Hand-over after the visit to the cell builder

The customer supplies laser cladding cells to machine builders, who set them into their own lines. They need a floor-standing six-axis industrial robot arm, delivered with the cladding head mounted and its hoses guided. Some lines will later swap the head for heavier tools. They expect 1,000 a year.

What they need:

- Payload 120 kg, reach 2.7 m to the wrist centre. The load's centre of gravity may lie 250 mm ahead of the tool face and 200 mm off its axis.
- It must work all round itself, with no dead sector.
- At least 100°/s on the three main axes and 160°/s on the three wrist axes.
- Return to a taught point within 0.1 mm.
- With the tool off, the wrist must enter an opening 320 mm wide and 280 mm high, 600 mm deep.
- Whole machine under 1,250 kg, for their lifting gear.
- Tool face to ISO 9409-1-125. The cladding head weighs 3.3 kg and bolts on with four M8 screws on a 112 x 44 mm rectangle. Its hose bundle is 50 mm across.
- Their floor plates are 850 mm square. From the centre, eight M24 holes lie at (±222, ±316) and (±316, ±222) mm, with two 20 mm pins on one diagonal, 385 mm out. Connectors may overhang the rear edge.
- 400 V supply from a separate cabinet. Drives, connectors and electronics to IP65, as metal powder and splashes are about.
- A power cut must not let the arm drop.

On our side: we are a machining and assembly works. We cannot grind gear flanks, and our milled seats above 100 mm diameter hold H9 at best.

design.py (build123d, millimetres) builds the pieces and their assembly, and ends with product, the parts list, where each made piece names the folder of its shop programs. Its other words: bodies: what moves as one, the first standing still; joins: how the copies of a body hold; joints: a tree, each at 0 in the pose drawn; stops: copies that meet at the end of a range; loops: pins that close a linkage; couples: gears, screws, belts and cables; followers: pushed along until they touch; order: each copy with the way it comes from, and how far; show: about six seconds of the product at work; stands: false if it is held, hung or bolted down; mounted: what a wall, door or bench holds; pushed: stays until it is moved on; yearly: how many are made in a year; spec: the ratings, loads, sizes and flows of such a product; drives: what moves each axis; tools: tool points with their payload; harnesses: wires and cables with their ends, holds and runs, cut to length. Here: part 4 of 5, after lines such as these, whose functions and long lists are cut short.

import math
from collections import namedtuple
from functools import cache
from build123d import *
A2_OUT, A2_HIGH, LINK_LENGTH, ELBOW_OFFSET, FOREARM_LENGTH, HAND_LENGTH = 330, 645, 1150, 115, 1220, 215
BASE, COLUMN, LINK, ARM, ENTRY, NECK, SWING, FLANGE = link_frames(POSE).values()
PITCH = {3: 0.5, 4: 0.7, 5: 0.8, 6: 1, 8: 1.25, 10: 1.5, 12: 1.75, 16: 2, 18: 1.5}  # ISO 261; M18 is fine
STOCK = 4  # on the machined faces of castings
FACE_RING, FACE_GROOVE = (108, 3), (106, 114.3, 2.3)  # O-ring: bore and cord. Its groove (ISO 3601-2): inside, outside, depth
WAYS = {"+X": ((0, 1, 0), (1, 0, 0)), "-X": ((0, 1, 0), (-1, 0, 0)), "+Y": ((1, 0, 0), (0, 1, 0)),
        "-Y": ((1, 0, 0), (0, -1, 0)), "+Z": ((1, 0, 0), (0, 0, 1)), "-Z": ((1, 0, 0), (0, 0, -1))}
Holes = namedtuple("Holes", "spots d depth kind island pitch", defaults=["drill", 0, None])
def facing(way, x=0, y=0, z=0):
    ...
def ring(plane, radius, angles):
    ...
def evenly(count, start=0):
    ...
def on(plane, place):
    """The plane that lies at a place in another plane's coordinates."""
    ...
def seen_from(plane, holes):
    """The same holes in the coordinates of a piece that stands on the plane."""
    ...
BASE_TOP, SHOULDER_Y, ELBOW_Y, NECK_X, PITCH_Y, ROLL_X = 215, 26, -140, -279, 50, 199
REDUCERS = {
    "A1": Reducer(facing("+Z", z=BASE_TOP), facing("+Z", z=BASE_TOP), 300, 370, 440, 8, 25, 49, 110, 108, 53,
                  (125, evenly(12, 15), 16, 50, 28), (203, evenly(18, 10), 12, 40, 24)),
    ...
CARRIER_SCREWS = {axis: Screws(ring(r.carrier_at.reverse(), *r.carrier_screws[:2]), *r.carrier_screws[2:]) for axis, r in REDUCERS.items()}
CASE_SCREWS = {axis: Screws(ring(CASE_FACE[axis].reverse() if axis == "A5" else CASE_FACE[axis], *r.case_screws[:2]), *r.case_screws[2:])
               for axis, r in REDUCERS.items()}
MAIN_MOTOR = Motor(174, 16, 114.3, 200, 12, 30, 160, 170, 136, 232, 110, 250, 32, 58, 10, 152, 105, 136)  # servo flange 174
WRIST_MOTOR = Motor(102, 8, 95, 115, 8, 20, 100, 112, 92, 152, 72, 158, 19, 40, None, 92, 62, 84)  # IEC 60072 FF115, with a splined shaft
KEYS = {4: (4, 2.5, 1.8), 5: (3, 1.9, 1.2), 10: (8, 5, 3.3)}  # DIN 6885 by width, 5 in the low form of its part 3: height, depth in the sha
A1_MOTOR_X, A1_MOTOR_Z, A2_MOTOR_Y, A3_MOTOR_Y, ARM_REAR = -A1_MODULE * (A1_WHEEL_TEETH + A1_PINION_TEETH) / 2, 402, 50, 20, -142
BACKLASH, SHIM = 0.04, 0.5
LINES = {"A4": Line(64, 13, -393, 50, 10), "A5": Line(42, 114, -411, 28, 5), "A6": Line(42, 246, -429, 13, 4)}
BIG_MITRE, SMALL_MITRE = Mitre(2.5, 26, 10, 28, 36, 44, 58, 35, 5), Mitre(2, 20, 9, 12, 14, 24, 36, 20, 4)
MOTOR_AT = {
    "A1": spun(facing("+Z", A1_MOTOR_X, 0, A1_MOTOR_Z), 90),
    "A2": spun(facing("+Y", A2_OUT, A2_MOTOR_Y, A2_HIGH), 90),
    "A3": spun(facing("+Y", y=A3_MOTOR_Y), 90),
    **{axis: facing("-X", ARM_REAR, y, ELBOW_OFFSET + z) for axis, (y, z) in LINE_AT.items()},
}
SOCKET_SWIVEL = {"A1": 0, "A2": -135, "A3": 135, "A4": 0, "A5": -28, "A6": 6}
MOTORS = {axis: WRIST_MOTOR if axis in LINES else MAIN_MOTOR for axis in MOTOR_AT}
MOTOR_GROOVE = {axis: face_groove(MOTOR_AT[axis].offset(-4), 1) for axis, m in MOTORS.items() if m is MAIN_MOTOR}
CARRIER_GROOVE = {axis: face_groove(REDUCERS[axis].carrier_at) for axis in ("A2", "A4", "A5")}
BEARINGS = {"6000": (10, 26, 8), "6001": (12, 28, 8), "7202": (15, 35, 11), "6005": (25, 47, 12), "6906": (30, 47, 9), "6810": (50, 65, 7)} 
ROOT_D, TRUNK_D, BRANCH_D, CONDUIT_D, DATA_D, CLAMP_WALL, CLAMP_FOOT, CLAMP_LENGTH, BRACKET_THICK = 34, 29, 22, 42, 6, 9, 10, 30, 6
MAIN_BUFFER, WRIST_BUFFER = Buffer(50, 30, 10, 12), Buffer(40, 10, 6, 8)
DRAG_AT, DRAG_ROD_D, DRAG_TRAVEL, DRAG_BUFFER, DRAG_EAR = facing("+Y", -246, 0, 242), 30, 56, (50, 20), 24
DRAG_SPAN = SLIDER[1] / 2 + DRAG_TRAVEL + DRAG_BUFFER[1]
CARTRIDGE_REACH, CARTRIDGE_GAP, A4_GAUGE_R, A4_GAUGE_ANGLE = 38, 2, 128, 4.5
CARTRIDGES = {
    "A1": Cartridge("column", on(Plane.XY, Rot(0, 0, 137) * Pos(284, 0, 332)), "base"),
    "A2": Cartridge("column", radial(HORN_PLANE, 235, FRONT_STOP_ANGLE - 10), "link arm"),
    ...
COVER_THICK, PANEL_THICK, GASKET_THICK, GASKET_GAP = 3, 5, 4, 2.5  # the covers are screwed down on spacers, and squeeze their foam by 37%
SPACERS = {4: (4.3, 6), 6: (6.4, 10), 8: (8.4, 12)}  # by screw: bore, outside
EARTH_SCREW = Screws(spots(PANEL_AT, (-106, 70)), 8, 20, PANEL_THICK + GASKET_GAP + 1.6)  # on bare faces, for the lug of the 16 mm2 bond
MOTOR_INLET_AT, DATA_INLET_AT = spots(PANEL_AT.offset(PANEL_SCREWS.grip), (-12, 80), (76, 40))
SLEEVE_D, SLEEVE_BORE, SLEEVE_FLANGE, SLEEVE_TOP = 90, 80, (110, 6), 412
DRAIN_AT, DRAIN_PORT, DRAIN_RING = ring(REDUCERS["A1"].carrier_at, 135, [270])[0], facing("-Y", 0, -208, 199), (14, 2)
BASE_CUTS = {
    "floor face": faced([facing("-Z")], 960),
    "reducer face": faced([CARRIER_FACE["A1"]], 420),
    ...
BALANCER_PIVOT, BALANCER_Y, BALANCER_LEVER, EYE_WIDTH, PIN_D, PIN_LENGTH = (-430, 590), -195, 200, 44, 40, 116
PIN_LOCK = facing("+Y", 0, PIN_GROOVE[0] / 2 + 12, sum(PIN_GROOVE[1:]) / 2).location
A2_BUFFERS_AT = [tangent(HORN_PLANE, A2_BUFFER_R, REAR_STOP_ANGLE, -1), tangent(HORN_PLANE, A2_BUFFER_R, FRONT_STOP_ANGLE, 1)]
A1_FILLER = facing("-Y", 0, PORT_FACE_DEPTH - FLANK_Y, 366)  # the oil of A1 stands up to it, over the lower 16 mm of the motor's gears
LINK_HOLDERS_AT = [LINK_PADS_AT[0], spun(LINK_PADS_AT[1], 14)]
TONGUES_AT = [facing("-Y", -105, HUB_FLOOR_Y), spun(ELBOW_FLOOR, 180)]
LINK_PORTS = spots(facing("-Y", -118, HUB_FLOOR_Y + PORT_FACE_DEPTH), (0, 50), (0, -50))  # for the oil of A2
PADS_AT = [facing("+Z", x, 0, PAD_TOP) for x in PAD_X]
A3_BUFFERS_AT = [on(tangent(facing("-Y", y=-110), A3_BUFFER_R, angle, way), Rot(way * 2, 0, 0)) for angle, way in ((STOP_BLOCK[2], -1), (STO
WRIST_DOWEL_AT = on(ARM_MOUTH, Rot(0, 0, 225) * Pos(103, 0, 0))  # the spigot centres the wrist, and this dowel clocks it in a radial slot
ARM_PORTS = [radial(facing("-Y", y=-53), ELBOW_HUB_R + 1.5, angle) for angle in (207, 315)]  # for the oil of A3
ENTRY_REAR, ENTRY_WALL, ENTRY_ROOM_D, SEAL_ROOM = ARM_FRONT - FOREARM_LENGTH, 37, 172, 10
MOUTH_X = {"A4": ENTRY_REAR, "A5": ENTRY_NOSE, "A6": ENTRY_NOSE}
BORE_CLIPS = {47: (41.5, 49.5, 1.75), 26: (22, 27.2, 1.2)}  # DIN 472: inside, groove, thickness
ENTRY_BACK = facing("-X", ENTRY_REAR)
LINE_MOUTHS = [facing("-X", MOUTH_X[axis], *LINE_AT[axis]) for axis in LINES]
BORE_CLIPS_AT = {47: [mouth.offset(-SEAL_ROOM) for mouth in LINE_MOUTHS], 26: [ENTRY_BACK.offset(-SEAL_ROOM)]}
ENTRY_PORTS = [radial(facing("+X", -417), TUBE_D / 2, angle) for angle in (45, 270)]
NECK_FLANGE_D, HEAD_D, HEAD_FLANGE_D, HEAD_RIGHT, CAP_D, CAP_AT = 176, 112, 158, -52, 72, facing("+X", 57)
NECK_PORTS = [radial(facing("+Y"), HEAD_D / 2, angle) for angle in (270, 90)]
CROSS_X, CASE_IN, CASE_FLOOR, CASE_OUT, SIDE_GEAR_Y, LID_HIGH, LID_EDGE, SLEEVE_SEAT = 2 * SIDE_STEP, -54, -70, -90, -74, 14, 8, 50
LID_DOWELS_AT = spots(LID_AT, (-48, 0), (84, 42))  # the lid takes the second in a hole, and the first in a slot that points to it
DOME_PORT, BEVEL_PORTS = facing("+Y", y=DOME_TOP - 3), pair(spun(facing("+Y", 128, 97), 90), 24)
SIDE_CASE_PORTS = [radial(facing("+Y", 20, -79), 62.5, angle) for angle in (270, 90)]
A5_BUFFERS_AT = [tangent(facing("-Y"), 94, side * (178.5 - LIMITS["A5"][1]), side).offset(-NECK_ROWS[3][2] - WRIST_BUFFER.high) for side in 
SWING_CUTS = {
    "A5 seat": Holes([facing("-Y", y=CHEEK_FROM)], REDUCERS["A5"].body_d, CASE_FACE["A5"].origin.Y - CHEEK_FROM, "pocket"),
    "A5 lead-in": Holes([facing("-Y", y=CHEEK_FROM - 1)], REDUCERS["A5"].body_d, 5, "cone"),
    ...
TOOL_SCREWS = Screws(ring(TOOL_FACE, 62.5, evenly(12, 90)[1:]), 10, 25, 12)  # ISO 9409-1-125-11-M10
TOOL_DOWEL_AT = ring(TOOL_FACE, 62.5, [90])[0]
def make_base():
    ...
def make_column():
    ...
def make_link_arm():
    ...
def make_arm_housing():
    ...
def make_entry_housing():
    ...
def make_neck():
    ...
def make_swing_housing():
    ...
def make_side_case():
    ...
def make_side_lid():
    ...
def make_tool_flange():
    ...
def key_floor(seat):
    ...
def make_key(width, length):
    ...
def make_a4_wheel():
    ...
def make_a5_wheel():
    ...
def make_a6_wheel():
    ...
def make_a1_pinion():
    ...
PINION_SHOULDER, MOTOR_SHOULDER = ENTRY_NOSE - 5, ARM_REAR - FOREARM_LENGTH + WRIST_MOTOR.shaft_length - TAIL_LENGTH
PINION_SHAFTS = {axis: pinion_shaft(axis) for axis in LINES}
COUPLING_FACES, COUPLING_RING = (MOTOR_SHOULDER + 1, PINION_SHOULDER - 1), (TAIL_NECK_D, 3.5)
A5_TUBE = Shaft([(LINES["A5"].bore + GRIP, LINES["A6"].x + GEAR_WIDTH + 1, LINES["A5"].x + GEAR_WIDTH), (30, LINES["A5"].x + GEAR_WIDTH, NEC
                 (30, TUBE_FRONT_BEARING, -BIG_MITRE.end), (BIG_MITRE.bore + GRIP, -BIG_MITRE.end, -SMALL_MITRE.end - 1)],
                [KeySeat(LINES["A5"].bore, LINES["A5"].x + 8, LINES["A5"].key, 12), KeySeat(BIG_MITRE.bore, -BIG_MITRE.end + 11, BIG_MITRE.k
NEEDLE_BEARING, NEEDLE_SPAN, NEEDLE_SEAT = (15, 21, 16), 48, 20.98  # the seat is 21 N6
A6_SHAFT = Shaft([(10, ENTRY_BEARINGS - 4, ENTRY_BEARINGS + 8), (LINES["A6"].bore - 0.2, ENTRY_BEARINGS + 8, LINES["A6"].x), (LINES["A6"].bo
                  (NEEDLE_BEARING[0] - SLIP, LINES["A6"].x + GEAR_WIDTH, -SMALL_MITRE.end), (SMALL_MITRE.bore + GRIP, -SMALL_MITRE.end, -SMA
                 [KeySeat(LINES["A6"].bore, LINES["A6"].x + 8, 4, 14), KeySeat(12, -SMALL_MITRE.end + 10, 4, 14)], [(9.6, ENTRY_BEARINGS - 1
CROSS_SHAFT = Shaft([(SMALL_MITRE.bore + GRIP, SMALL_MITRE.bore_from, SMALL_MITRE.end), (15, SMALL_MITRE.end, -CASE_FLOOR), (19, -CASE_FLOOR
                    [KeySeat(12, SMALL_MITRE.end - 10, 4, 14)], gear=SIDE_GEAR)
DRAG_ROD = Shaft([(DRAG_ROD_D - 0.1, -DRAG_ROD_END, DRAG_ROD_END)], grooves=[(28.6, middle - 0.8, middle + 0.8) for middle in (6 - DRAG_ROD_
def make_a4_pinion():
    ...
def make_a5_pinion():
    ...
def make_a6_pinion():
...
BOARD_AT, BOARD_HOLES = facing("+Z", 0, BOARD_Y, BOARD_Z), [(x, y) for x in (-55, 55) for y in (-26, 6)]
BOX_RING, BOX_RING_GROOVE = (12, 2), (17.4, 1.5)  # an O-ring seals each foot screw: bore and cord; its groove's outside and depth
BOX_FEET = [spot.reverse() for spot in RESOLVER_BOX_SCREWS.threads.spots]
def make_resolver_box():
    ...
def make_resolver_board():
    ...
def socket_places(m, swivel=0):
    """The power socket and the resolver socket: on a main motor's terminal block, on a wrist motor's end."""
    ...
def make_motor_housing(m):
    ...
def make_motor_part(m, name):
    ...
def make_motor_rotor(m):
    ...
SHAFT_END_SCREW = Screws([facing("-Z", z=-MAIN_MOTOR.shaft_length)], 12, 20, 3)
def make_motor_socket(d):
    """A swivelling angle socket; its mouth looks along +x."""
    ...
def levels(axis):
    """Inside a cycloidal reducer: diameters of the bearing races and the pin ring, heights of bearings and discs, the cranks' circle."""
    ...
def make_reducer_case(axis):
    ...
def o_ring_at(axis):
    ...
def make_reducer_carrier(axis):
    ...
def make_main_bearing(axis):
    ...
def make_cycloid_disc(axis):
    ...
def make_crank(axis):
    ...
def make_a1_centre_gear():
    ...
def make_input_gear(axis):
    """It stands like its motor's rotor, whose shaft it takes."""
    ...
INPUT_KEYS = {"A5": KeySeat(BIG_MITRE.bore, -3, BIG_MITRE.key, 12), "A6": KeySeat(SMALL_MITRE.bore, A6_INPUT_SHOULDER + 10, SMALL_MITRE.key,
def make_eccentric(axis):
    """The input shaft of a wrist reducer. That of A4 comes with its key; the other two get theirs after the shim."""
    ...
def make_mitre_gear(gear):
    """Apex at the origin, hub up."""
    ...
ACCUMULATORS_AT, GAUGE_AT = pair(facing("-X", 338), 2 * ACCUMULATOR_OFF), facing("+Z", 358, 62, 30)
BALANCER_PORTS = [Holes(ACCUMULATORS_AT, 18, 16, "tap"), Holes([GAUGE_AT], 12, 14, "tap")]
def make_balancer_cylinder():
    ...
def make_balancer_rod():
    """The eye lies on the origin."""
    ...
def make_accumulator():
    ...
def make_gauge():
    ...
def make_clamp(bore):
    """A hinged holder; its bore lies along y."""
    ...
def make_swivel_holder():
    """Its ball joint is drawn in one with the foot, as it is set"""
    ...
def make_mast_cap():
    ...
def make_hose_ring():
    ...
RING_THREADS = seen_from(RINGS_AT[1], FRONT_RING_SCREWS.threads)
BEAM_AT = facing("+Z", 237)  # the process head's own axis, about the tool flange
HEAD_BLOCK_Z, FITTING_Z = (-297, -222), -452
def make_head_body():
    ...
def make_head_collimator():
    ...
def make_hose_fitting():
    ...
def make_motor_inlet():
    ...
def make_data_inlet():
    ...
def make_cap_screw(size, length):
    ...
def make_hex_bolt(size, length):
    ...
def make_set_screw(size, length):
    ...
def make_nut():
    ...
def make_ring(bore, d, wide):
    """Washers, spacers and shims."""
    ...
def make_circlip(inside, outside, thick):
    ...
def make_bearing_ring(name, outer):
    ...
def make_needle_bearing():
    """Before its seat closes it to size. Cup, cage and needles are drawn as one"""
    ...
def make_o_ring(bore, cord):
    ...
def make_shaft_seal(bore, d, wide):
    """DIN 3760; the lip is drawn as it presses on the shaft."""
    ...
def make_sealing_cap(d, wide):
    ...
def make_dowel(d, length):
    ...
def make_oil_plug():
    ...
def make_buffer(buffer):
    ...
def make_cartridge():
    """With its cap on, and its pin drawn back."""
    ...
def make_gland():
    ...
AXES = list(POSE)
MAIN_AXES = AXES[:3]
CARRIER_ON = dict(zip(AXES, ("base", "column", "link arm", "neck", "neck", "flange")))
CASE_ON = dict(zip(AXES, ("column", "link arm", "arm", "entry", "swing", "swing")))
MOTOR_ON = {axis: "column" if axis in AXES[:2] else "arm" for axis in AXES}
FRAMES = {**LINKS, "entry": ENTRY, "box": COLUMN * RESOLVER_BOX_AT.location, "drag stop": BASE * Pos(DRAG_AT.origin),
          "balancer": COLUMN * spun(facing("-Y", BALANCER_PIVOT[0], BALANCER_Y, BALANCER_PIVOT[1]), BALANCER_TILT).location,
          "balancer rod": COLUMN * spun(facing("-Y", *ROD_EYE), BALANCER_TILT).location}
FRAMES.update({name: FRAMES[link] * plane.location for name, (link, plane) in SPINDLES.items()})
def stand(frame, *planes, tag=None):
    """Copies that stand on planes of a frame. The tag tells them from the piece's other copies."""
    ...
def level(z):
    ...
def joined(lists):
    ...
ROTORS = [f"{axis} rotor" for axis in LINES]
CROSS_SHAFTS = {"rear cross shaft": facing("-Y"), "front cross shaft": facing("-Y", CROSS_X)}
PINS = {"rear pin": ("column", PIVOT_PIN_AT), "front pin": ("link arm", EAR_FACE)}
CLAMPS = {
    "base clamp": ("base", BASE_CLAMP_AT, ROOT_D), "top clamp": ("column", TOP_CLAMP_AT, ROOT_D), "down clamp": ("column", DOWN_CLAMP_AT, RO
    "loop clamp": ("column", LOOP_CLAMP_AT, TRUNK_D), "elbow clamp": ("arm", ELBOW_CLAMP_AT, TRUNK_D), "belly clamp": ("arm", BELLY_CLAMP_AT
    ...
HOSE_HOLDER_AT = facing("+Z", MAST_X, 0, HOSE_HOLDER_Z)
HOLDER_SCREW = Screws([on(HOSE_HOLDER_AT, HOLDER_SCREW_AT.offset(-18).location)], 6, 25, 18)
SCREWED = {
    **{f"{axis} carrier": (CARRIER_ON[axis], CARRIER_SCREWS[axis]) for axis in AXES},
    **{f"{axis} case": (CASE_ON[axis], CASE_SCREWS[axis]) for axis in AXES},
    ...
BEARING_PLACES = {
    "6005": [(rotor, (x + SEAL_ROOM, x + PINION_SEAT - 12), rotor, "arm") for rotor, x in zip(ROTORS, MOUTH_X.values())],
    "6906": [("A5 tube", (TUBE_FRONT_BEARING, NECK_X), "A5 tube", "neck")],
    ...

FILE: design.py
SHAFTS = [*zip(ROTORS, PINION_SHAFTS.values()), ("A5 tube", A5_TUBE), ("A6 shaft", A6_SHAFT), *[(name, CROSS_SHAFT) for name in CROSS_SHAFTS]]

ORANGE, BLACK, STEEL = "#f25c0a paint", "black paint", "steel"
IRON, LIGHT_ALLOY = "ductile iron", "aluminium A356"  # the foundry delivers the aluminium castings treated to T6
SHAFT_STEEL, TEMPERED_STEEL, PLATE_STEEL, BRACKET_STEEL, GASKET_RUBBER = "steel C45", "alloy steel 42CrMo4", "mild steel S235", "structural steel S355", "rubber NBR"
# Teeth that run at up to 14 m/s would be ground after case-hardening. No machine here grinds flanks, so they are finish-hobbed in tempered steel
# and get only an induction-hardened skin, which does not warp them
GEAR_STEEL = TEMPERED_STEEL
PIECES, PLACES = {}, {}


def made(name, material, finish, places):
    PIECES[name], PLACES[name] = {"folder": name.lower().replace(" ", "_"), "material": material, "finish": finish}, places


def bought(name, article, places, **more):
    PIECES[name], PLACES[name] = {"bought": article, **more}, places


def tapped(holes, male=False):
    return [{"male": male, "d": holes.d, "pitch": holes.pitch or PITCH[holes.d], "from": list(spot.origin), "to": list(spot.offset(-holes.depth).origin)} for spot in holes.spots]


def stud(size, length, pitch=None):
    return tapped(Holes([Plane.XY], size, length, pitch=pitch), male=True)


# ---------------------------------------------------------------- made pieces
made("Base", IRON, BLACK, stand("base"))
made("Column", IRON, ORANGE, stand("column"))
made("Link arm", IRON, ORANGE, stand("link arm"))
made("Arm housing", LIGHT_ALLOY, ORANGE, stand("arm"))
made("Entry housing", LIGHT_ALLOY, ORANGE, stand("entry"))
made("Neck", IRON, ORANGE, stand("neck"))
made("Swing housing", IRON, ORANGE, stand("swing"))
made("Side case", "aluminium 6061-T6", ORANGE, stand("swing"))
made("Side lid", LIGHT_ALLOY, ORANGE, stand("swing"))
made("Tool flange", TEMPERED_STEEL, "blackened steel", stand("flange"))
made("A1 pinion", GEAR_STEEL, STEEL, stand("A1 rotor", level(-MAIN_MOTOR.shaft_length)))
for axis, spindle in zip(LINES, ("A4 input", "A5 tube", "A6 shaft")):
    made(f"{axis} wheel", GEAR_STEEL, STEEL, stand(spindle, level(LINES[axis].x)))
    made(f"{axis} pinion", GEAR_STEEL, STEEL, stand(f"{axis} rotor"))
made("Pinion spacer", SHAFT_STEEL, STEEL, joined(stand(rotor, level(x + SEAL_ROOM + 12)) for rotor, x in zip(ROTORS, MOUTH_X.values())))
made("Bearing spacer", SHAFT_STEEL, STEEL, [copy._replace(body="arm") for copy in PLACES["Pinion spacer"]])
made("Connecting shaft", BRACKET_STEEL, STEEL, joined(stand(rotor) for rotor in ROTORS))
made("Coupling", TEMPERED_STEEL, STEEL, joined(stand(rotor, level(COUPLING_FACES[0]), level(COUPLING_FACES[1]).reverse()) for rotor in ROTORS))
made("A5 tube", SHAFT_STEEL, STEEL, stand("A5 tube"))
made("A6 shaft", SHAFT_STEEL, STEEL, stand("A6 shaft"))
made("Cross shaft", GEAR_STEEL, STEEL, joined(stand(name) for name in CROSS_SHAFTS))
made("Idler", GEAR_STEEL, STEEL, stand("idler"))
made("Bearing sleeve", SHAFT_STEEL, STEEL, joined(stand("swing", plane, tag=name) for name, plane in CROSS_SHAFTS.items()))
made("Cable sleeve", SHAFT_STEEL, STEEL, stand("base", level(BASE_TOP)))
made("Drag rod", TEMPERED_STEEL, "blackened steel", stand("base", DRAG_AT))
made("Drag slider", SHAFT_STEEL, "blackened steel", stand("drag stop"))
made("Balancer pin", TEMPERED_STEEL, STEEL, joined(stand(*place, tag=name) for name, place in PINS.items()))
made("Pin disc", PLATE_STEEL, BLACK, PLACES["Balancer pin"])
for name in ("Panel", "Hatch"):
    made(name, PLATE_STEEL, BLACK, stand("base"))
    made(f"{name} gasket", "foam", "black rubber", stand("base"))
made("Floor pan", PLATE_STEEL, BLACK, stand("base"))
made("Top bracket", BRACKET_STEEL, BLACK, stand("column"))
made("Outrigger", BRACKET_STEEL, BLACK, stand("column"))
made("Resolver box", LIGHT_ALLOY, BLACK, stand("box"))
made("Box gasket", "foam", "black rubber", stand("box"))
made("Box lid", PLATE_STEEL, BLACK, stand("box"))
made("Resolver board", "FR4", "green", stand("box", BOARD_AT))
made("Tongue", BRACKET_STEEL, BLACK, stand("link arm", *TONGUES_AT))
made("Elbow bracket", PLATE_STEEL, BLACK, stand("arm"))
made("Gauge bracket", PLATE_STEEL, ORANGE, stand("entry"))
made("Hanger", BRACKET_STEEL, BLACK, stand("arm"))
made("Carrier foot", PLATE_STEEL, BLACK, stand("arm", *PADS_AT))
made("Carrier deck", PLATE_STEEL, BLACK, stand("arm"))
made("Lid gasket", GASKET_RUBBER, "black rubber", stand("swing"))
WELDED = ("Flange plate", "Shelf", "Web", "Nose plate", "Mast tab")
for name in WELDED:
    made(name, PLATE_STEEL, "dark grey steel", stand("flange"))
made("Cheek plate", PLATE_STEEL, "dark grey steel", stand("flange", facing("+Z", y=BRACKET_WIDTH / 2), facing("+Z", y=-INNER_WIDTH / 2)))
made("Mast socket", PLATE_STEEL, BLACK, stand("flange", facing("+Z", MAST_X)))
made("Mast", PLATE_STEEL, BLACK, PLACES["Mast socket"])
made("Hose holder", "PETG", "white plastic", stand("flange", HOSE_HOLDER_AT))

# ---------------------------------------------------------------- motors, reducers and other units
MOTOR_PARTS = ("housing", "stator", "bearing", "brake", "resolver", "rotor", "power socket", "resolver socket")
MOTOR_FINISHES = (BLACK, "copper", STEEL, "blackened steel", "copper", STEEL, "zinc steel", "zinc steel")
SOCKETS_AT = {axis: [on(MOTOR_AT[axis], plane.location) for plane in socket_places(MOTORS[axis], SOCKET_SWIVEL[axis])] for axis in AXES}
for kind, axes, rating, masses in (("Main", MAIN_AXES, "5.4 kW at 3000 rpm, 30 N m at standstill with 23 A, up to 4600 rpm,", (4500, 9200, 350, 2300, 150, 8300, 110, 70)),
                                   ("Wrist", LINES, "2.2 kW, 7 N m at 6.4 A, up to 6000 rpm,", (1700, 2300, 130, 480, 160, 1600, 110, 70))):
    for part, finish, grams in zip(MOTOR_PARTS, MOTOR_FINISHES, masses):
        if part == "rotor":
            places = [stand(f"{axis} rotor", level(ARM_REAR - FOREARM_LENGTH).reverse() if axis in LINES else Plane.XY, tag=axis) for axis in axes]
        else:
            places = [stand(MOTOR_ON[axis], SOCKETS_AT[axis]["resolver" in part] if "socket" in part else MOTOR_AT[axis], tag=axis) for axis in axes]
        bought(f"{kind} motor {part}", f"AC servomotor 400 V {rating} with shaft seal, 24 V brake and resolver", joined(places), finish=finish, grams=grams,
               material="aluminium" if part == "housing" else STEEL)
PIECES["Main motor rotor"]["threads"] = tapped(SHAFT_END_SCREW.threads)

# Rated and peak torque at the joint in N m, and degrees a second. The ratios from the motors are 223, 235, 221, 160, 166 and 119, at 85% efficiency.
# The rated torques are those at low speed; as on any servo axis, less is left at top speed, where a main motor (1.3 N m/A) induces 354 V.
# A main motor's rotor is 103 across and 136 long: 30 N m ask 13.2 kPa of its air gap, and it gives 16 for long without cooling.
# The peaks are for a stop, with 2.5 times the motors' standstill current at most.
RATINGS = {"A1": (4400, 10000, 120), "A2": (5990, 14900, 115), "A3": (4400, 10000, 120), "A4": (885, 2000, 190), "A5": (900, 2000, 180), "A6": (412, 1030, 260)}
TILTING_MOMENTS = {"A1": 20000, "A2": 11000, "A3": 7000, "A4": 2100, "A5": 1600, "A6": 780}  # N m that the main bearings bear, twice that in a stop; A4 has 1100 at rest
INPUTS_AT = {"A1": stand("A1 input"), "A2": stand("A2 rotor"), "A3": stand("A3 rotor"), "A4": stand("A4 input", level(NECK_X).reverse()),
             "A5": stand("A5 input", level(PITCH_Y)), "A6": stand("A6 input", level(ROLL_X - CROSS_X).reverse())}
REDUCER_GRAMS = {"A1": (27000, 32600, 1800, 6400, 9500, 1000), "A2": (23400, 37400, 2100, 6600, 900, 2400), "A3": (11900, 10500, 870, 1950, 570, 600),
                 "A4": (5700, 6900, 1090, 2000, 1500), "A5": (5000, 3700, 450, 810, 640), "A6": (2300, 1600, 650, 320, 105)}
for axis, r in REDUCERS.items():
    inside = levels(axis)
    parts = {"case": stand(CASE_ON[axis], r.case_at), "carrier": stand(CARRIER_ON[axis], r.carrier_at),
             "main bearing": stand(CASE_ON[axis], *[r.case_at.offset(low) for low, high in inside.bearings]),
             "disc": stand(CARRIER_ON[axis], *[r.carrier_at.offset(z + 0.1) for z in (inside.discs_from, (inside.discs_from + inside.discs_to) / 2)]),
             "input": INPUTS_AT[axis]}
    if inside.crank:
        parts["crank"] = stand(CARRIER_ON[axis], *ring(r.carrier_at, inside.crank, evenly(3)))
    for (part, places), grams in zip(parts.items(), REDUCER_GRAMS[axis]):
        bought(f"{axis} reducer {part}", f"cycloidal reducer with output seal, ratio {r.ratio}, {RATINGS[axis][1]} N m peak, {TILTING_MOMENTS[axis]} N m tilting moment",
               places, material=STEEL, grams=grams, finish=STEEL if part not in ("case", "carrier") else BLACK if axis == "A1" else ORANGE)
    PIECES[f"{axis} reducer carrier"]["threads"] = tapped(seen_from(r.carrier_at, CARRIER_SCREWS[axis].threads))
    bought(f"{axis} O-ring", f"ORING {r.body_d - 3}x2", stand(CASE_ON[axis], r.case_at.offset(o_ring_at(axis))), material=GASKET_RUBBER)
PIECES["A5 reducer case"]["threads"] = tapped(seen_from(REDUCERS["A5"].case_at, CASE_SCREWS["A5"].threads))

MITRES = {"Large mitre gear": (BIG_MITRE, stand("A5 tube", Plane.XY.reverse()) + stand("A5 input")),
          "Small mitre gear": (SMALL_MITRE, stand("A6 shaft", Plane.XY.reverse()) + PLACES["Cross shaft"] + stand("A6 input"))}
for name, (gear, places) in MITRES.items():
    bought(name, f"mitre gear module {gear.module}, {gear.teeth} teeth, hardened and ground, with keyway", places, material=STEEL, finish=STEEL)
    bought(f"Shim {gear.bore}", f"shim ring {gear.bore} x {gear.nose} x {SHIM}, from a set in steps of 0.02",
           [copy._replace(place=copy.place * Pos(0, 0, gear.end - SHIM)) for copy in places], material="spring steel", finish=STEEL)
# The balancer pulls 37 kN at full stroke, and takes 7 kN m of the 7.5 that the stretched, loaded arm puts on A2.
BALANCER = "hydropneumatic counterbalance cylinder 200 bar with two accumulators, gauge and bearings in its eyes"
bought("Balancer cylinder", BALANCER, stand("balancer"), material=STEEL, finish=BLACK, grams=10500, threads=joined(map(tapped, BALANCER_PORTS)))
bought("Balancer rod", BALANCER, stand("balancer rod"), material=STEEL, finish="blackened steel", grams=4500)
bought("Accumulator", BALANCER, stand("balancer", *ACCUMULATORS_AT), material=STEEL, finish=BLACK, grams=2800, threads=stud(18, 12))
bought("Gauge", BALANCER, stand("balancer", GAUGE_AT), material=STEEL, finish="chrome", grams=200, threads=stud(12, 10))
HEAD = "laser cladding head with collimator and powder nozzle"
FITTINGS_AT = [on(BEAM_AT.offset(FITTING_Z), Rot(0, 0, angle) * Pos(17, 0, 0) * Rot(0, 90, 0) * Rot(0, 0, 90)) for angle in (-100, -30)]
bought("Head body", HEAD, stand("flange"), material="aluminium", finish="aluminium", grams=2400)
bought("Head collimator", HEAD, stand("flange"), material="aluminium", finish=BLACK, grams=900)
bought("Head fitting", HEAD, stand("flange", *FITTINGS_AT), material="PBT", finish="blue plastic", grams=8)
for name, bore, article, grams in (("Cable clasp", ROOT_D, "hinged cable clamp", 95), ("Cable clamp", TRUNK_D, "hinged cable clamp", 90), ("Cable cleat", BRANCH_D, "hinged cable clamp", 70),
                                   ("Cable clip", DATA_D, "hinged cable clamp", 25), ("Conduit holder", CONDUIT_D, "hinged conduit holder", 80)):
    bought(name, f"{article} {bore}", joined(stand(frame, plane, tag=tag) for tag, (frame, plane, size) in CLAMPS.items() if size == bore and tag != "upper holder"),
           material="PA6", finish="black plastic", grams=grams)
bought("Swivel holder", f"conduit holder {CONDUIT_D} with ball joint", stand("link arm", LINK_HOLDERS_AT[1], tag="upper holder"), material="PA6", finish="black plastic", grams=80)
HOLDERS = ("Cable clasp", "Cable clamp", "Cable cleat", "Cable clip", "Conduit holder", "Swivel holder")
bought("Hose ring", f"hose guide ring {RING_BORE}", stand("arm", *RINGS_AT), material="PA6", finish="black plastic", grams=160, threads=tapped(RING_THREADS))
bought("Mast cap", f"tube plug {MAST_D}", stand("flange", facing("+Z", MAST_X, 0, MAST_TOP)), material="LDPE", finish="black plastic")
bought("Motor inlet", "modular heavy-duty connector 24 B, 690 V, 42 contacts, those of A1 to A3 for 40 A, sealed at the back", stand("base", MOTOR_INLET_AT), material="aluminium", finish="grey paint", grams=320)
bought("Data inlet", "M23 flange socket, 12 contacts, sealed at the back", stand("base", DATA_INLET_AT), material="brass", finish="chrome", grams=60)
bought("Gland", "EMC cable gland M12, with a contact spring for the screen", stand("box", *GLANDS_AT), material="brass", finish="chrome", grams=18, threads=stud(12, 8, 1.5))
for name, buffer, grams, places in (("Buffer", MAIN_BUFFER, 105, stand("column", *A2_BUFFERS_AT) + stand("arm", *A3_BUFFERS_AT)),
                                    ("Wrist buffer", WRIST_BUFFER, 32, stand("swing", *A5_BUFFERS_AT))):
    bought(name, "polyurethane buffer {} x {}, 95 Shore A, with stud M{}x{}".format(*buffer), places, material="TPU", finish="black rubber", grams=grams, threads=stud(*buffer[2:]))
DRAG_SIDES = DRAG_AT, DRAG_AT.reverse()
bought("Drag buffer", "polyurethane ring buffer {} x {} x {}, 95 Shore A".format(DRAG_ROD_D, *DRAG_BUFFER),
       stand("base", *[side.offset(DRAG_SPAN - DRAG_BUFFER[1]) for side in DRAG_SIDES]), material="TPU", finish="black rubber")
bought("Cartridge", "gauge cartridge M8x1 for mastering, with cap", joined(stand(frame, seat, tag=axis) for axis, (frame, seat, notched) in CARTRIDGES.items()),
       material=STEEL, finish="zinc steel", threads=stud(8, 7, 1))
OIL_PLUG = "magnetic screw plug DIN 908 M18x1.5 with seal"
bought("Oil plug", OIL_PLUG, stand("column", A1_FILLER) + stand("link arm", *LINK_PORTS), material=STEEL, finish="zinc steel", grams=28, threads=stud(18, 10))
bought("Oil plug painted", OIL_PLUG, stand("swing", DOME_PORT), material=STEEL, finish=ORANGE, grams=28, threads=stud(18, 10))
bought("Taper plug", "screw plug DIN 906 M18x1.5, sealed in its thread", stand("arm", *[port.offset(-2) for port in ARM_PORTS]) + stand("base", DRAIN_PORT.offset(-4)),
       material=STEEL, finish="zinc steel", threads=stud(18, 10))
SMALL_PORTS = {"entry": ("entry", ENTRY_PORTS), "neck": ("neck", NECK_PORTS), "side case": ("swing", SIDE_CASE_PORTS), "bevel room": ("swing", BEVEL_PORTS)}
bought("Small plug", "screw plug DIN 906 M10x1, sealed in its thread", joined(stand(frame, *[port.offset(-1) for port in ports], tag=tag) for tag, (frame, ports) in SMALL_PORTS.items()),
       material=STEEL, finish=ORANGE, threads=stud(10, 8, 1))
PLUGS = ("Oil plug", "Taper plug", "Small plug")

# ---------------------------------------------------------------- standard parts
# Cap screws are of class 12.9. All screws go in with thread locker, which no join lists
PAINTED = ("A2 case", "A2 carrier", "A3 case", "A3 carrier", "wrist", "A4 case", "A4 carrier", "A5 carrier", "A5 case", "A6 case", "lid", "gauge bracket")  # with the robot
SCREW_KINDS = {tag: (screws.size, screws.length, tag in PAINTED) for tag, (frame, screws) in SCREWED.items()}
for size, length, painted in sorted(set(SCREW_KINDS.values())):
    bought(f"Screw M{size}x{length}" + " painted" * painted, f"ISO4762 M{size}x{length}",
           joined(stand(frame, *screws.heads, tag=tag) for tag, (frame, screws) in SCREWED.items() if SCREW_KINDS[tag] == (size, length, painted)),
           **({"finish": ORANGE} if painted else {}))
bought("Pin set screw", "ISO4026 M8x12", [copy._replace(place=copy.place * PIN_LOCK) for copy in PLACES["Balancer pin"]])
for size, tags in ((4, ["box lid"]), (6, ["panel", "hatch"]), (8, ["earth"])):
    bought(f"Spacer M{size}", "spacer {} x {} x {}".format(*SPACERS[size], GASKET_GAP),
           joined(stand(SCREWED[tag][0], *SCREWED[tag][1].threads.spots, tag=tag) for tag in tags), material="brass", finish="brass")
bought("Pin bolt", "ISO4017 M8x16", joined(stand(frame, *[on(plane, head.location) for head in PIN_SCREWS.heads], tag=tag) for tag, (frame, plane) in PINS.items()))
bought("Tool bolt", "ISO4017 M10x25", stand("flange", *TOOL_SCREWS.heads), finish="zinc steel")
bought("Holder nut", "ISO7040 M6", stand("flange", HOLDER_SCREW.threads.spots[0].reverse()))
bought("Earth washer", "ISO7089 M8", stand("base", EARTH_SCREW.heads[0].offset(-1.6)))
bought("Pinion washer", "washer DIN 9021 M12", stand("A1 rotor", *SHAFT_END_SCREW.threads.spots), material=STEEL, finish="zinc steel")
bought("Wrist dowel", "ISO2338 8x20", stand("arm", WRIST_DOWEL_AT.offset(-11)))
bought("Lid dowel", "ISO2338 4x12", stand("swing", *[spot.offset(-7) for spot in LID_DOWELS_AT]))
bought("Tool dowel", "ISO2338 10x20", stand("flange", TOOL_DOWEL_AT.offset(-10)))
for size, rows in BEARING_PLACES.items():
    kind = "40-degree angular contact ball bearing" if size.startswith("7") else "ball bearing"
    article = f"BEARING {size}" if size < "6100" else "{} {} x {} x {}".format(kind, *BEARINGS[size])
    for k, ring_name in enumerate(("inner", "outer")):
        bought(f"Bearing {size} {ring_name} ring", article, [copy._replace(body=bodies[k]) for frame, heights, *bodies in rows for copy in stand(frame, *map(level, heights))],
               material="bearing steel 100Cr6", finish=STEEL)
bought("Bearing shim", "shim ring {} x {} x {}, from a set in steps of 0.02".format(*BEARING_SHIM),
       [copy._replace(place=copy.place * Pos(0, 0, SLEEVE_SHOULDERS[1])) for copy in PLACES["Bearing sleeve"]], material="spring steel", finish=STEEL)
KEY_SEATS = [(stand(frame)[0], seat) for frame, shaft in SHAFTS for seat in shaft.keys] + [(INPUTS_AT[axis][0], seat) for axis, seat in INPUT_KEYS.items()]
for width, length in ((5, 12), (4, 14)):
    bought(f"Key {width}x{length}", f"parallel key DIN 6885 A {width}x{KEYS[width][0]}x{length}",
           [copy._replace(place=copy.place * key_floor(seat).location) for copy, seat in KEY_SEATS if seat[2:] == (width, length)], material=SHAFT_STEEL, finish=STEEL)
CIRCLIPS = {25: (23.9, 31, 1.2), 30: (28.6, 35, 1.5), 10: (9.6, 14, 1)}  # DIN 471: groove, outside, thickness
for size, (groove, outside, thick) in CIRCLIPS.items():
    bought(f"Circlip {size}", f"circlip DIN 471 {size}x{thick}", joined(stand(frame, level(high - thick)) for frame, shaft in SHAFTS for d, low, high in shaft.grooves if d == groove),
           material="spring steel", finish="blackened steel", flexible=True)
PLACES["Circlip 30"] += stand("base", *[side.offset(DRAG_ROD.grooves[1][1]) for side in DRAG_SIDES])

for size, (inside, groove, thick) in BORE_CLIPS.items():
    bought(f"Bore circlip {size}", f"circlip DIN 472 {size}x{thick}", stand("entry", *BORE_CLIPS_AT[size]), material="spring steel", finish="blackened steel", flexible=True)
bought("Needle bearing", "drawn-cup needle bearing HK 1516, {} x {} x {}".format(*NEEDLE_BEARING), stand("A5 tube", *map(level, (REAR_NEEDLES, MIDDLE_NEEDLES, FRONT_NEEDLES))),
       material="bearing steel 100Cr6", finish=STEEL, grams=15)
bought("A1 shaft seal", "radial shaft seal 90 x 110 x 12", stand("column", level(A1_MOTOR_Z + STOCK).reverse()), material="rubber FKM", finish="black rubber")
bought("A5 shaft seal", "radial shaft seal 50 x 65 x 8", stand("neck", facing("+Y", y=HEAD_RIGHT)), material="rubber FKM", finish="black rubber")
bought("Pinion seal", "radial shaft seal 25 x 47 x 7", stand("entry", *[mouth.reverse() for mouth in LINE_MOUTHS]), material="rubber FKM", finish="black rubber")
bought("Sealing cap", "sealing cap 72 x 9", stand("neck", CAP_AT.offset(-12)), material=GASKET_RUBBER, finish=ORANGE)
bought("Shaft cap", "sealing cap 26 x 6.5", stand("entry", ENTRY_BACK.offset(-6.5)), material=GASKET_RUBBER, finish="black rubber")
FACE_GROOVES = {**{f"{axis} motor": (MOTOR_ON[axis], groove) for axis, groove in MOTOR_GROOVE.items()},
                **{f"{axis} carrier": (CARRIER_ON[axis], groove) for axis, groove in CARRIER_GROOVE.items()}, "A5 case": ("swing", SWING_CUTS["A5 groove"])}
bought("Face O-ring", "ORING {}x{}".format(*FACE_RING),
       joined(stand(frame, groove.spots[0].offset(FACE_GROOVE[2] / 2 - groove.depth), tag=tag) for tag, (frame, groove) in FACE_GROOVES.items()), material=GASKET_RUBBER)
bought("Cable sleeve O-ring", f"ORING {SLEEVE_GROOVE[0]}x2", stand("base", level(BASE_TOP + sum(SLEEVE_GROOVE[1:]) / 2)), material=GASKET_RUBBER)
bought("Drain O-ring", "ORING {}x{}".format(*DRAIN_RING), stand("base", DRAIN_AT.offset(-BASE_CUTS["drain ring seat"].depth / 2)), material=GASKET_RUBBER)
bought("Box O-ring", "ORING {}x{}".format(*BOX_RING), stand("column", *[foot.offset(-BOX_RING_GROOVE[1] / 2) for foot in BOX_FEET]), material=GASKET_RUBBER)
bought("Side case O-ring", f"ORING {SLEEVE_SEAT}x2", stand("swing", facing("-Y", CROSS_X, CASE_IN + SWING_CUTS["sleeve groove"].depth / 2)), material=GASKET_RUBBER)
bought("Coupling O-ring", "ORING {}x{}".format(*COUPLING_RING),
       joined(stand(rotor, level(MOTOR_SHOULDER + COUPLING_RING[1] / 2), level(PINION_SHOULDER - COUPLING_RING[1] / 2)) for rotor in ROTORS), material=GASKET_RUBBER)


def copies(name, piece):
    return [copy.place * piece for copy in PLACES[name]]


if __name__ == "__main__":
    assembly = Compound(children=[
        *copies("Base", make_base()),  # Base
        *copies("Column", make_column()),  # Column
        *copies("Link arm", make_link_arm()),  # Link arm
        *copies("Arm housing", make_arm_housing()),  # Arm housing
        *copies("Entry housing", make_entry_housing()),  # Entry housing
        *copies("Neck", make_neck()),  # Neck
        *copies("Swing housing", make_swing_housing()),  # Swing housing
        *copies("Side case", make_side_case()),  # Side case
        *copies("Side lid", make_side_lid()),  # Side lid
        *copies("Tool flange", make_tool_flange()),  # Tool flange
        *copies("A1 pinion", make_a1_pinion()),  # A1 pinion
        *copies("A4 wheel", make_a4_wheel()),  # A4 wheel
        *copies("A4 pinion", make_a4_pinion()),  # A4 pinion
        *copies("A5 wheel", make_a5_wheel()),  # A5 wheel
        *copies("A5 pinion", make_a5_pinion()),  # A5 pinion
        *copies("A6 wheel", make_a6_wheel()),  # A6 wheel
        *copies("A6 pinion", make_a6_pinion()),  # A6 pinion
        *copies("Pinion spacer", make_pinion_spacer()),  # Pinion spacer
        *copies("Bearing spacer", make_bearing_spacer()),  # Bearing spacer
        *copies("Connecting shaft", make_connecting_shaft()),  # Connecting shaft
        *copies("Coupling", make_coupling()),  # Coupling
        *copies("A5 tube", make_a5_tube()),  # A5 tube
        *copies("A6 shaft", make_a6_shaft()),  # A6 shaft
        *copies("Cross shaft", make_cross_shaft()),  # Cross shaft
        *copies("Idler", make_idler()),  # Idler
        *copies("Bearing sleeve", make_bearing_sleeve()),  # Bearing sleeve
        *copies("Cable sleeve", make_cable_sleeve()),  # Cable sleeve
        *copies("Drag rod", make_drag_rod()),  # Drag rod
        *copies("Drag slider", make_drag_slider()),  # Drag slider
        *copies("Balancer pin", make_balancer_pin()),  # Balancer pin
        *copies("Pin disc", make_pin_disc()),  # Pin disc
        *copies("Panel", make_panel()),  # Panel
        *copies("Panel gasket", make_panel_gasket()),  # Panel gasket
        *copies("Hatch", make_hatch()),  # Hatch
        *copies("Hatch gasket", make_hatch_gasket()),  # Hatch gasket
        *copies("Floor pan", make_floor_pan()),  # Floor pan
        *copies("Top bracket", make_top_bracket()),  # Top bracket
        *copies("Outrigger", make_outrigger()),  # Outrigger
        *copies("Resolver box", make_resolver_box()),  # Resolver box
        *copies("Box gasket", make_box_gasket()),  # Box gasket
        *copies("Box lid", make_box_lid()),  # Box lid
        *copies("Resolver board", make_resolver_board()),  # Resolver board
        *copies("Tongue", make_tongue()),  # Tongue
        *copies("Elbow bracket", make_elbow_bracket()),  # Elbow bracket
        *copies("Gauge bracket", make_gauge_bracket()),  # Gauge bracket
        *copies("Hanger", make_hanger()),  # Hanger
        *copies("Carrier foot", make_carrier_foot()),  # Carrier foot
        *copies("Carrier deck", make_carrier_deck()),  # Carrier deck
        *copies("Lid gasket", make_lid_gasket()),  # Lid gasket
        *copies("Flange plate", make_flange_plate()),  # Flange plate
        *copies("Shelf", make_shelf()),  # Shelf
        *copies("Web", make_web()),  # Web
        *copies("Nose plate", make_nose_plate()),  # Nose plate
        *copies("Mast tab", make_mast_tab()),  # Mast tab
        *copies("Cheek plate", make_cheek_plate()),  # Cheek plate
        *copies("Mast socket", make_mast_socket()),  # Mast socket
        *copies("Mast", make_mast()),  # Mast
        *copies("Hose holder", make_hose_holder()),  # Hose holder
        *copies("Main motor housing", make_motor_housing(MAIN_MOTOR)),  # Main motor housing
        *copies("Main motor stator", make_motor_part(MAIN_MOTOR, "stator")),  # Main motor stator
        *copies("Main motor bearing", make_motor_part(MAIN_MOTOR, "bearing")),  # Main motor bearing
        *copies("Main motor brake", make_motor_part(MAIN_MOTOR, "brake")),  # Main motor brake
        *copies("Main motor resolver", make_motor_part(MAIN_MOTOR, "resolver")),  # Main motor resolver
        *copies("Main motor rotor", make_motor_rotor(MAIN_MOTOR)),  # Main motor rotor
        *copies("Main motor power socket", make_motor_socket(23)),  # Main motor power socket
        *copies("Main motor resolver socket", make_motor_socket(17)),  # Main motor resolver socket
        *copies("Wrist motor housing", make_motor_housing(WRIST_MOTOR)),  # Wrist motor housing
        *copies("Wrist motor stator", make_motor_part(WRIST_MOTOR, "stator")),  # Wrist motor stator
        *copies("Wrist motor bearing", make_motor_part(WRIST_MOTOR, "bearing")),  # Wrist motor bearing
        *copies("Wrist motor brake", make_motor_part(WRIST_MOTOR, "brake")),  # Wrist motor brake
        *copies("Wrist motor resolver", make_motor_part(WRIST_MOTOR, "resolver")),  # Wrist motor resolver
        *copies("Wrist motor rotor", make_motor_rotor(WRIST_MOTOR)),  # Wrist motor rotor
        *copies("Wrist motor power socket", make_motor_socket(23)),  # Wrist motor power socket
        *copies("Wrist motor resolver socket", make_motor_socket(17)),  # Wrist motor resolver socket
        *copies("A1 reducer case", make_reducer_case("A1")),  # A1 reducer case
        *copies("A1 reducer carrier", make_reducer_carrier("A1")),  # A1 reducer carrier
        *copies("A1 reducer main bearing", make_main_bearing("A1")),  # A1 reducer main bearing
        *copies("A1 reducer disc", make_cycloid_disc("A1")),  # A1 reducer disc
        *copies("A1 reducer input", make_a1_centre_gear()),  # A1 reducer input
        *copies("A1 reducer crank", make_crank("A1")),  # A1 reducer crank
        *copies("A1 O-ring", make_o_ring(REDUCERS["A1"].body_d - 3, 2)),  # A1 O-ring
        *copies("A2 reducer case", make_reducer_case("A2")),  # A2 reducer case
        *copies("A2 reducer carrier", make_reducer_carrier("A2")),  # A2 reducer carrier
        *copies("A2 reducer main bearing", make_main_bearing("A2")),  # A2 reducer main bearing
        *copies("A2 reducer disc", make_cycloid_disc("A2")),  # A2 reducer disc
        *copies("A2 reducer input", make_input_gear("A2")),  # A2 reducer input
        *copies("A2 reducer crank", make_crank("A2")),  # A2 reducer crank
        *copies("A2 O-ring", make_o_ring(REDUCERS["A2"].body_d - 3, 2)),  # A2 O-ring
        *copies("A3 reducer case", make_reducer_case("A3")),  # A3 reducer case
        *copies("A3 reducer carrier", make_reducer_carrier("A3")),  # A3 reducer carrier
        *copies("A3 reducer main bearing", make_main_bearing("A3")),  # A3 reducer main bearing
        *copies("A3 reducer disc", make_cycloid_disc("A3")),  # A3 reducer disc
        *copies("A3 reducer input", make_input_gear("A3")),  # A3 reducer input
        *copies("A3 reducer crank", make_crank("A3")),  # A3 reducer crank
        *copies("A3 O-ring", make_o_ring(REDUCERS["A3"].body_d - 3, 2)),  # A3 O-ring
        *copies("A4 reducer case", make_reducer_case("A4")),  # A4 reducer case
        *copies("A4 reducer carrier", make_reducer_carrier("A4")),  # A4 reducer carrier
        *copies("A4 reducer main bearing", make_main_bearing("A4")),  # A4 reducer main bearing
        *copies("A4 reducer disc", make_cycloid_disc("A4")),  # A4 reducer disc
        *copies("A4 reducer input", make_eccentric("A4")),  # A4 reducer input
        *copies("A4 O-ring", make_o_ring(REDUCERS["A4"].body_d - 3, 2)),  # A4 O-ring
        *copies("A5 reducer case", make_reducer_case("A5")),  # A5 reducer case
        *copies("A5 reducer carrier", make_reducer_carrier("A5")),  # A5 reducer carrier
        *copies("A5 reducer main bearing", make_main_bearing("A5")),  # A5 reducer main bearing
        *copies("A5 reducer disc", make_cycloid_disc("A5")),  # A5 reducer disc
        *copies("A5 reducer input", make_eccentric("A5")),  # A5 reducer input
        *copies("A5 O-ring", make_o_ring(REDUCERS["A5"].body_d - 3, 2)),  # A5 O-ring
        *copies("A6 reducer case", make_reducer_case("A6")),  # A6 reducer case
        *copies("A6 reducer carrier", make_reducer_carrier("A6")),  # A6 reducer carrier
        *copies("A6 reducer main bearing", make_main_bearing("A6")),  # A6 reducer main bearing
        *copies("A6 reducer disc", make_cycloid_disc("A6")),  # A6 reducer disc
        *copies("A6 reducer input", make_eccentric("A6")),  # A6 reducer input
        *copies("A6 O-ring", make_o_ring(REDUCERS["A6"].body_d - 3, 2)),  # A6 O-ring
        *copies("Large mitre gear", make_mitre_gear(BIG_MITRE)),  # Large mitre gear
        *copies("Shim 28", make_ring(BIG_MITRE.bore + 0.1, BIG_MITRE.nose, SHIM)),  # Shim 28
        *copies("Small mitre gear", make_mitre_gear(SMALL_MITRE)),  # Small mitre gear
        *copies("Shim 12", make_ring(SMALL_MITRE.bore + 0.1, SMALL_MITRE.nose, SHIM)),  # Shim 12
        *copies("Balancer cylinder", make_balancer_cylinder()),  # Balancer cylinder
        *copies("Balancer rod", make_balancer_rod()),  # Balancer rod
        *copies("Accumulator", make_accumulator()),  # Accumulator
        *copies("Gauge", make_gauge()),  # Gauge
        *copies("Head body", make_head_body()),  # Head body
        *copies("Head collimator", make_head_collimator()),  # Head collimator
        *copies("Head fitting", make_hose_fitting()),  # Head fitting
        *copies("Cable clasp", make_clamp(ROOT_D)),  # Cable clasp
        *copies("Cable clamp", make_clamp(TRUNK_D)),  # Cable clamp
        *copies("Cable cleat", make_clamp(BRANCH_D)),  # Cable cleat
        *copies("Cable clip", make_clamp(DATA_D)),  # Cable clip
        *copies("Conduit holder", make_clamp(CONDUIT_D)),  # Conduit holder
        *copies("Swivel holder", make_swivel_holder()),  # Swivel holder
        *copies("Hose ring", make_hose_ring()),  # Hose ring
        *copies("Mast cap", make_mast_cap()),  # Mast cap
        *copies("Motor inlet", make_motor_inlet()),  # Motor inlet
        *copies("Data inlet", make_data_inlet()),  # Data inlet
        *copies("Gland", make_gland()),  # Gland
        *copies("Buffer", make_buffer(MAIN_BUFFER)),  # Buffer
        *copies("Wrist buffer", make_buffer(WRIST_BUFFER)),  # Wrist buffer
        *copies("Drag buffer", make_ring(DRAG_ROD_D - 0.5, *DRAG_BUFFER)),  # Drag buffer
        *copies("Cartridge", make_cartridge()),  # Cartridge
        *copies("Oil plug", make_oil_plug()),  # Oil plug
        *copies("Oil plug painted", make_oil_plug()),  # Oil plug painted
        *copies("Taper plug", make_set_screw(18, 10)),  # Taper plug
        *copies("Small plug", make_set_screw(10, 8)),  # Small plug
        *copies("Screw M3x6", make_cap_screw(3, 6)),  # Screw M3x6
        *copies("Screw M3x8", make_cap_screw(3, 8)),  # Screw M3x8
        *copies("Screw M4x10", make_cap_screw(4, 10)),  # Screw M4x10
        *copies("Screw M5x8", make_cap_screw(5, 8)),  # Screw M5x8
        *copies("Screw M5x12 painted", make_cap_screw(5, 12)),  # Screw M5x12 painted
        *copies("Screw M6x12", make_cap_screw(6, 12)),  # Screw M6x12
        *copies("Screw M6x16", make_cap_screw(6, 16)),  # Screw M6x16
        *copies("Screw M6x20", make_cap_screw(6, 20)),  # Screw M6x20
        *copies("Screw M6x20 painted", make_cap_screw(6, 20)),  # Screw M6x20 painted
        *copies("Screw M6x25", make_cap_screw(6, 25)),  # Screw M6x25
        *copies("Screw M8x16", make_cap_screw(8, 16)),  # Screw M8x16
        *copies("Screw M8x20", make_cap_screw(8, 20)),  # Screw M8x20
        *copies("Screw M8x20 painted", make_cap_screw(8, 20)),  # Screw M8x20 painted
        *copies("Screw M8x25", make_cap_screw(8, 25)),  # Screw M8x25
        *copies("Screw M8x25 painted", make_cap_screw(8, 25)),  # Screw M8x25 painted
        *copies("Screw M8x30 painted", make_cap_screw(8, 30)),  # Screw M8x30 painted
        *copies("Screw M8x35", make_cap_screw(8, 35)),  # Screw M8x35
        *copies("Screw M8x35 painted", make_cap_screw(8, 35)),  # Screw M8x35 painted
        *copies("Screw M8x170 painted", make_cap_screw(8, 170)),  # Screw M8x170 painted
        *copies("Screw M10x40 painted", make_cap_screw(10, 40)),  # Screw M10x40 painted
        *copies("Screw M12x20", make_cap_screw(12, 20)),  # Screw M12x20
        *copies("Screw M12x30", make_cap_screw(12, 30)),  # Screw M12x30
        *copies("Screw M12x30 painted", make_cap_screw(12, 30)),  # Screw M12x30 painted
        *copies("Screw M12x40", make_cap_screw(12, 40)),  # Screw M12x40
        *copies("Screw M12x40 painted", make_cap_screw(12, 40)),  # Screw M12x40 painted
        *copies("Screw M16x45 painted", make_cap_screw(16, 45)),  # Screw M16x45 painted
        *copies("Screw M16x50", make_cap_screw(16, 50)),  # Screw M16x50
        *copies("Pin set screw", make_set_screw(8, 12)),  # Pin set screw
        *copies("Spacer M4", make_ring(*SPACERS[4], GASKET_GAP)),  # Spacer M4
        *copies("Spacer M6", make_ring(*SPACERS[6], GASKET_GAP)),  # Spacer M6
        *copies("Spacer M8", make_ring(*SPACERS[8], GASKET_GAP)),  # Spacer M8
        *copies("Pin bolt", make_hex_bolt(8, 16)),  # Pin bolt
        *copies("Tool bolt", make_hex_bolt(10, 25)),  # Tool bolt
        *copies("Holder nut", make_nut()),  # Holder nut
        *copies("Earth washer", make_ring(8.4, 16, 1.6)),  # Earth washer
        *copies("Pinion washer", make_ring(13, 37, 3)),  # Pinion washer
        *copies("Wrist dowel", make_dowel(8, 20)),  # Wrist dowel
        *copies("Lid dowel", make_dowel(4, 12)),  # Lid dowel
        *copies("Tool dowel", make_dowel(10, 20)),  # Tool dowel
        *copies("Bearing 6005 inner ring", make_bearing_ring("6005", outer=False)),  # Bearing 6005 inner ring
        *copies("Bearing 6005 outer ring", make_bearing_ring("6005", outer=True)),  # Bearing 6005 outer ring
        *copies("Bearing 6906 inner ring", make_bearing_ring("6906", outer=False)),  # Bearing 6906 inner ring
        *copies("Bearing 6906 outer ring", make_bearing_ring("6906", outer=True)),  # Bearing 6906 outer ring
        *copies("Bearing 6000 inner ring", make_bearing_ring("6000", outer=False)),  # Bearing 6000 inner ring
        *copies("Bearing 6000 outer ring", make_bearing_ring("6000", outer=True)),  # Bearing 6000 outer ring
        *copies("Bearing 6001 inner ring", make_bearing_ring("6001", outer=False)),  # Bearing 6001 inner ring
        *copies("Bearing 6001 outer ring", make_bearing_ring("6001", outer=True)),  # Bearing 6001 outer ring
        *copies("Bearing 7202 inner ring", make_bearing_ring("7202", outer=False)),  # Bearing 7202 inner ring
        *copies("Bearing 7202 outer ring", make_bearing_ring("7202", outer=True)),  # Bearing 7202 outer ring
        *copies("Bearing 6810 inner ring", make_bearing_ring("6810", outer=False)),  # Bearing 6810 inner ring
        *copies("Bearing 6810 outer ring", make_bearing_ring("6810", outer=True)),  # Bearing 6810 outer ring
        *copies("Bearing shim", make_ring(BEARING_SHIM[0], CROSS_BEARING_D - 0.1, SHIM)),  # Bearing shim
        *copies("Key 5x12", make_key(5, 12)),  # Key 5x12
        *copies("Key 4x14", make_key(4, 14)),  # Key 4x14
        *copies("Circlip 25", make_circlip(*CIRCLIPS[25])),  # Circlip 25
        *copies("Circlip 30", make_circlip(*CIRCLIPS[30])),  # Circlip 30
        *copies("Circlip 10", make_circlip(*CIRCLIPS[10])),  # Circlip 10
        *copies("Bore circlip 47", make_circlip(*BORE_CLIPS[47])),  # Bore circlip 47
        *copies("Bore circlip 26", make_circlip(*BORE_CLIPS[26])),  # Bore circlip 26
        *copies("Needle bearing", make_needle_bearing()),  # Needle bearing
        *copies("A1 shaft seal", make_shaft_seal(SLEEVE_D, 110, 12)),  # A1 shaft seal
        *copies("A5 shaft seal", make_shaft_seal(SLEEVE_SEAT, 65, 8)),  # A5 shaft seal
        *copies("Pinion seal", make_shaft_seal(25, 47, 7)),  # Pinion seal
        *copies("Sealing cap", make_sealing_cap(CAP_D, 9)),  # Sealing cap
        *copies("Shaft cap", make_sealing_cap(26, 6.5)),  # Shaft cap
        *copies("Face O-ring", make_o_ring(*FACE_RING)),  # Face O-ring
        *copies("Cable sleeve O-ring", make_o_ring(SLEEVE_GROOVE[0], 2)),  # Cable sleeve O-ring
        *copies("Drain O-ring", make_o_ring(*DRAIN_RING)),  # Drain O-ring
        *copies("Box O-ring", make_o_ring(*BOX_RING)),  # Box O-ring
        *copies("Side case O-ring", make_o_ring(SLEEVE_SEAT, 2)),  # Side case O-ring
        *copies("Coupling O-ring", make_o_ring(*COUPLING_RING)),  # Coupling O-ring
    ])


# ================================================================ the product
def of(name, *tags):
    return [f"{name}-{k}" for k, copy in enumerate(PLACES[name], 1) if not tags or copy.tag in tags]


def every(start, *tags):
    """The copies of all pieces whose names start so."""
    return joined(of(name, *tags) for name in PLACES if name.startswith(start))


def at(frame, *point):
    return list((frame * Pos(*point)).position)


def way(frame, *direction):
    return list((frame * Pos(*direction)).position - frame.position)


COPIES = {label: copy for name, places in PLACES.items() for label, copy in zip(of(name), places)}


def put(labels, travel, side="+Z", frame=None):
    """A step of the order. The copies come from that side of the frame, or of the first copy's own."""
    labels = [labels] if isinstance(labels, str) else labels
    return {"put": labels, "from": way(frame or COPIES[labels[0]].place, *WAYS[side][1]), "travel": travel}


def screw(*tags, singly=False):
    return [put(labels, SCREWED[tag][1].length + 2) for tag in tags for labels in (every("Screw", tag) if singly else [every("Screw", tag)])]


def thread(label, *moves):
    return {"put": [label], "path": [way(COPIES[label].place, *move) for move in moves]}


def group(name, first, *steps):
    return {"group": name, "steps": [{"put": [first] if isinstance(first, str) else first}, *steps]}


def clamp(*tags):
    return joined([put(every(HOLDERS, tag), 20), *screw(tag, singly=True)] for tag in tags)


def bearing(size, tag, k):
    return [of(f"Bearing {size} {name} ring", tag)[k] for name in ("inner", "outer")]


def keys(*labels):
    return [put(label, 8) for label in labels]


def seal(tag, travel=20):
    return put(of("Face O-ring", tag), travel)


def mitre(tag):
    return [put(every("Shim", tag), 30, "-Z"), *keys(every("Key", tag)[-1]), put(every(tuple(MITRES), tag), 30, "-Z")]


def plugs(*tags):
    return [put(label, 15) for label in every(PLUGS, *tags)]


def cartridges(*axes):
    return [put(label, CARTRIDGE_REACH + 2) for label in of("Cartridge", *axes)]


def spacers(*tags):
    return put(every("Spacer", *tags), 6)


def reducer(axis, *steps):
    parts = [label for label in every(f"{axis} reducer") if axis not in ("A2", "A3") or "input" not in label]
    return group(f"{axis} reducer", parts, put(f"{axis} O-ring-1", 80), *steps)


def motor(axis):
    return every(("Main motor", "Wrist motor"), axis)


def main_motor(axis, *steps):
    return [group(f"{axis} motor", motor(axis), *steps, *screw(f"{axis} shaft end")), seal(f"{axis} motor"),
            put(f"@{axis} motor", 290, frame=FRAMES[f"{axis} rotor"]), *screw(f"{axis} motor")]


def pinion_group(axis):
    tag, line = f"{axis} rotor", list(LINES).index(axis)
    stack = bearing("6005", tag, 1), of("Pinion spacer", tag), of("Bearing spacer", tag), bearing("6005", tag, 0), of("Circlip 25", tag)
    return [group(f"{axis} pinion", f"{axis} pinion-1", *[put(labels, 145, "-Z") for labels in stack]),
            put(f"@{axis} pinion", 135, "-X", ENTRY), put(of("Bore circlip 47")[line], 85), put(of("Pinion seal")[line], 85, "-Z"), put(of("Coupling O-ring", tag)[1], 35, "-Z")]


def wrist_drive(axis):
    tag = f"{axis} rotor"
    return [group(f"{axis} line", of("Connecting shaft", tag), *[put(label, 30, "-Z") for label in of("Coupling", tag)]), put(f"@{axis} line", 860, "-X", ARM),
            group(f"{axis} motor", motor(axis), put(of("Coupling O-ring", tag)[0], 35)), put(f"@{axis} motor", 50, "-X", ARM), *screw(f"{axis} motor", singly=True)]


def cross_steps(tag):
    """The sleeve is pressed into the side case empty, by its collar. The shim of the bearings is chosen afterwards."""
    return [put(of("Bearing sleeve", tag), 90, "-Y", SWING), put(bearing("7202", tag, 0), 17, "-Z"), put(of("Bearing shim", tag), 40), put(bearing("7202", tag, 1), 40),
            put(of("Cross shaft", tag), 70), *mitre(tag)]


def pin_steps(tag):
    return [put(of("Balancer pin", tag), PIN_LENGTH + 5), put(of("Pin set screw", tag), 32), put(of("Pin disc", tag), 10), put(of("Pin bolt", tag), 22)]


ORDER = [
    {"put": ["Base-1"]}, put("Cable sleeve-1", 20), put("Cable sleeve O-ring-1", 200), put("Drain O-ring-1", 10), *plugs("base"), *clamp("base clamp", "base clip"),
    put(every(("Drag slider", "Drag buffer")), 80, "+Z", BASE), put("Drag rod-1", 270, "-Z"), *[put(label, 12) for label in of("Circlip 30", "base")],
    group("column", "Column-1", reducer("A1"), put("@A1 reducer", 120, "-Z", COLUMN), *screw("A1 case"), put("A1 shaft seal-1", 15, "-Z"), *plugs("column"), *cartridges("A1", "A2")),
    put("@column", 220, "+Z", BASE), *screw("A1 carrier"), put("Floor pan-1", 20, "-Z"), *screw("pan"),

    *main_motor("A1", put("A1 pinion-1", 60, "-Z"), put("Pinion washer-1", 10)),
    *[put(label, 15) for label in of("Buffer", "column")],
    put("Top bracket-1", 20), *screw("top bracket"), put("Outrigger-1", 20), *screw("outrigger"), *clamp("top clamp", "top clip", "down clamp", "loop clamp", "column holder"),
    group("resolver box", "Resolver box-1", put(of("Box O-ring"), 10)), put("@resolver box", 20, "+Y", FRAMES["box"]),
    *screw("resolver box"), put(of("Gland"), 10), put("Resolver board-1", 50), *screw("board"),
    group("link arm", "Link arm-1", reducer("A2"), put("@A2 reducer", 90, "+Y", LINK), *screw("A2 case"), *plugs("link arm"), *cartridges("A3"),
          *clamp("lower holder", "upper holder")),
    seal("A2 carrier"), put("@link arm", 300, "-Y", COLUMN), *screw("A2 carrier"), *main_motor("A2", put("A2 reducer input-1", 60, "-Z")),
    put(every(("Balancer cylinder", "Balancer rod", "Accumulator")) + of("Gauge"), 140, "-X")
    | {"turn": {"at": at(FRAMES["balancer rod"], 0, 0, 0), "axis": way(LINK, 0, 1, 0), "angle": 14}},
    *pin_steps("rear pin"), *pin_steps("front pin"),
    group("arm", "Arm housing-1", reducer("A3"), put("@A3 reducer", 120, "-Y", ARM), *screw("A3 case"), *[put(label, 15) for label in every(("Buffer", "Taper plug"), "arm")]),
    put("@arm", 60, "+Y", ARM), *screw("A3 carrier"), *main_motor("A3", put("A3 reducer input-1", 60, "-Z")),
    thread("Tongue-1", (0, 0, 26), (-240, 0, 0)), thread("Tongue-2", (-40, 0, 0), (0, 0, 18), (-34, 0, 0), (0, 0, 120)), *screw("tongues", "link earth"),
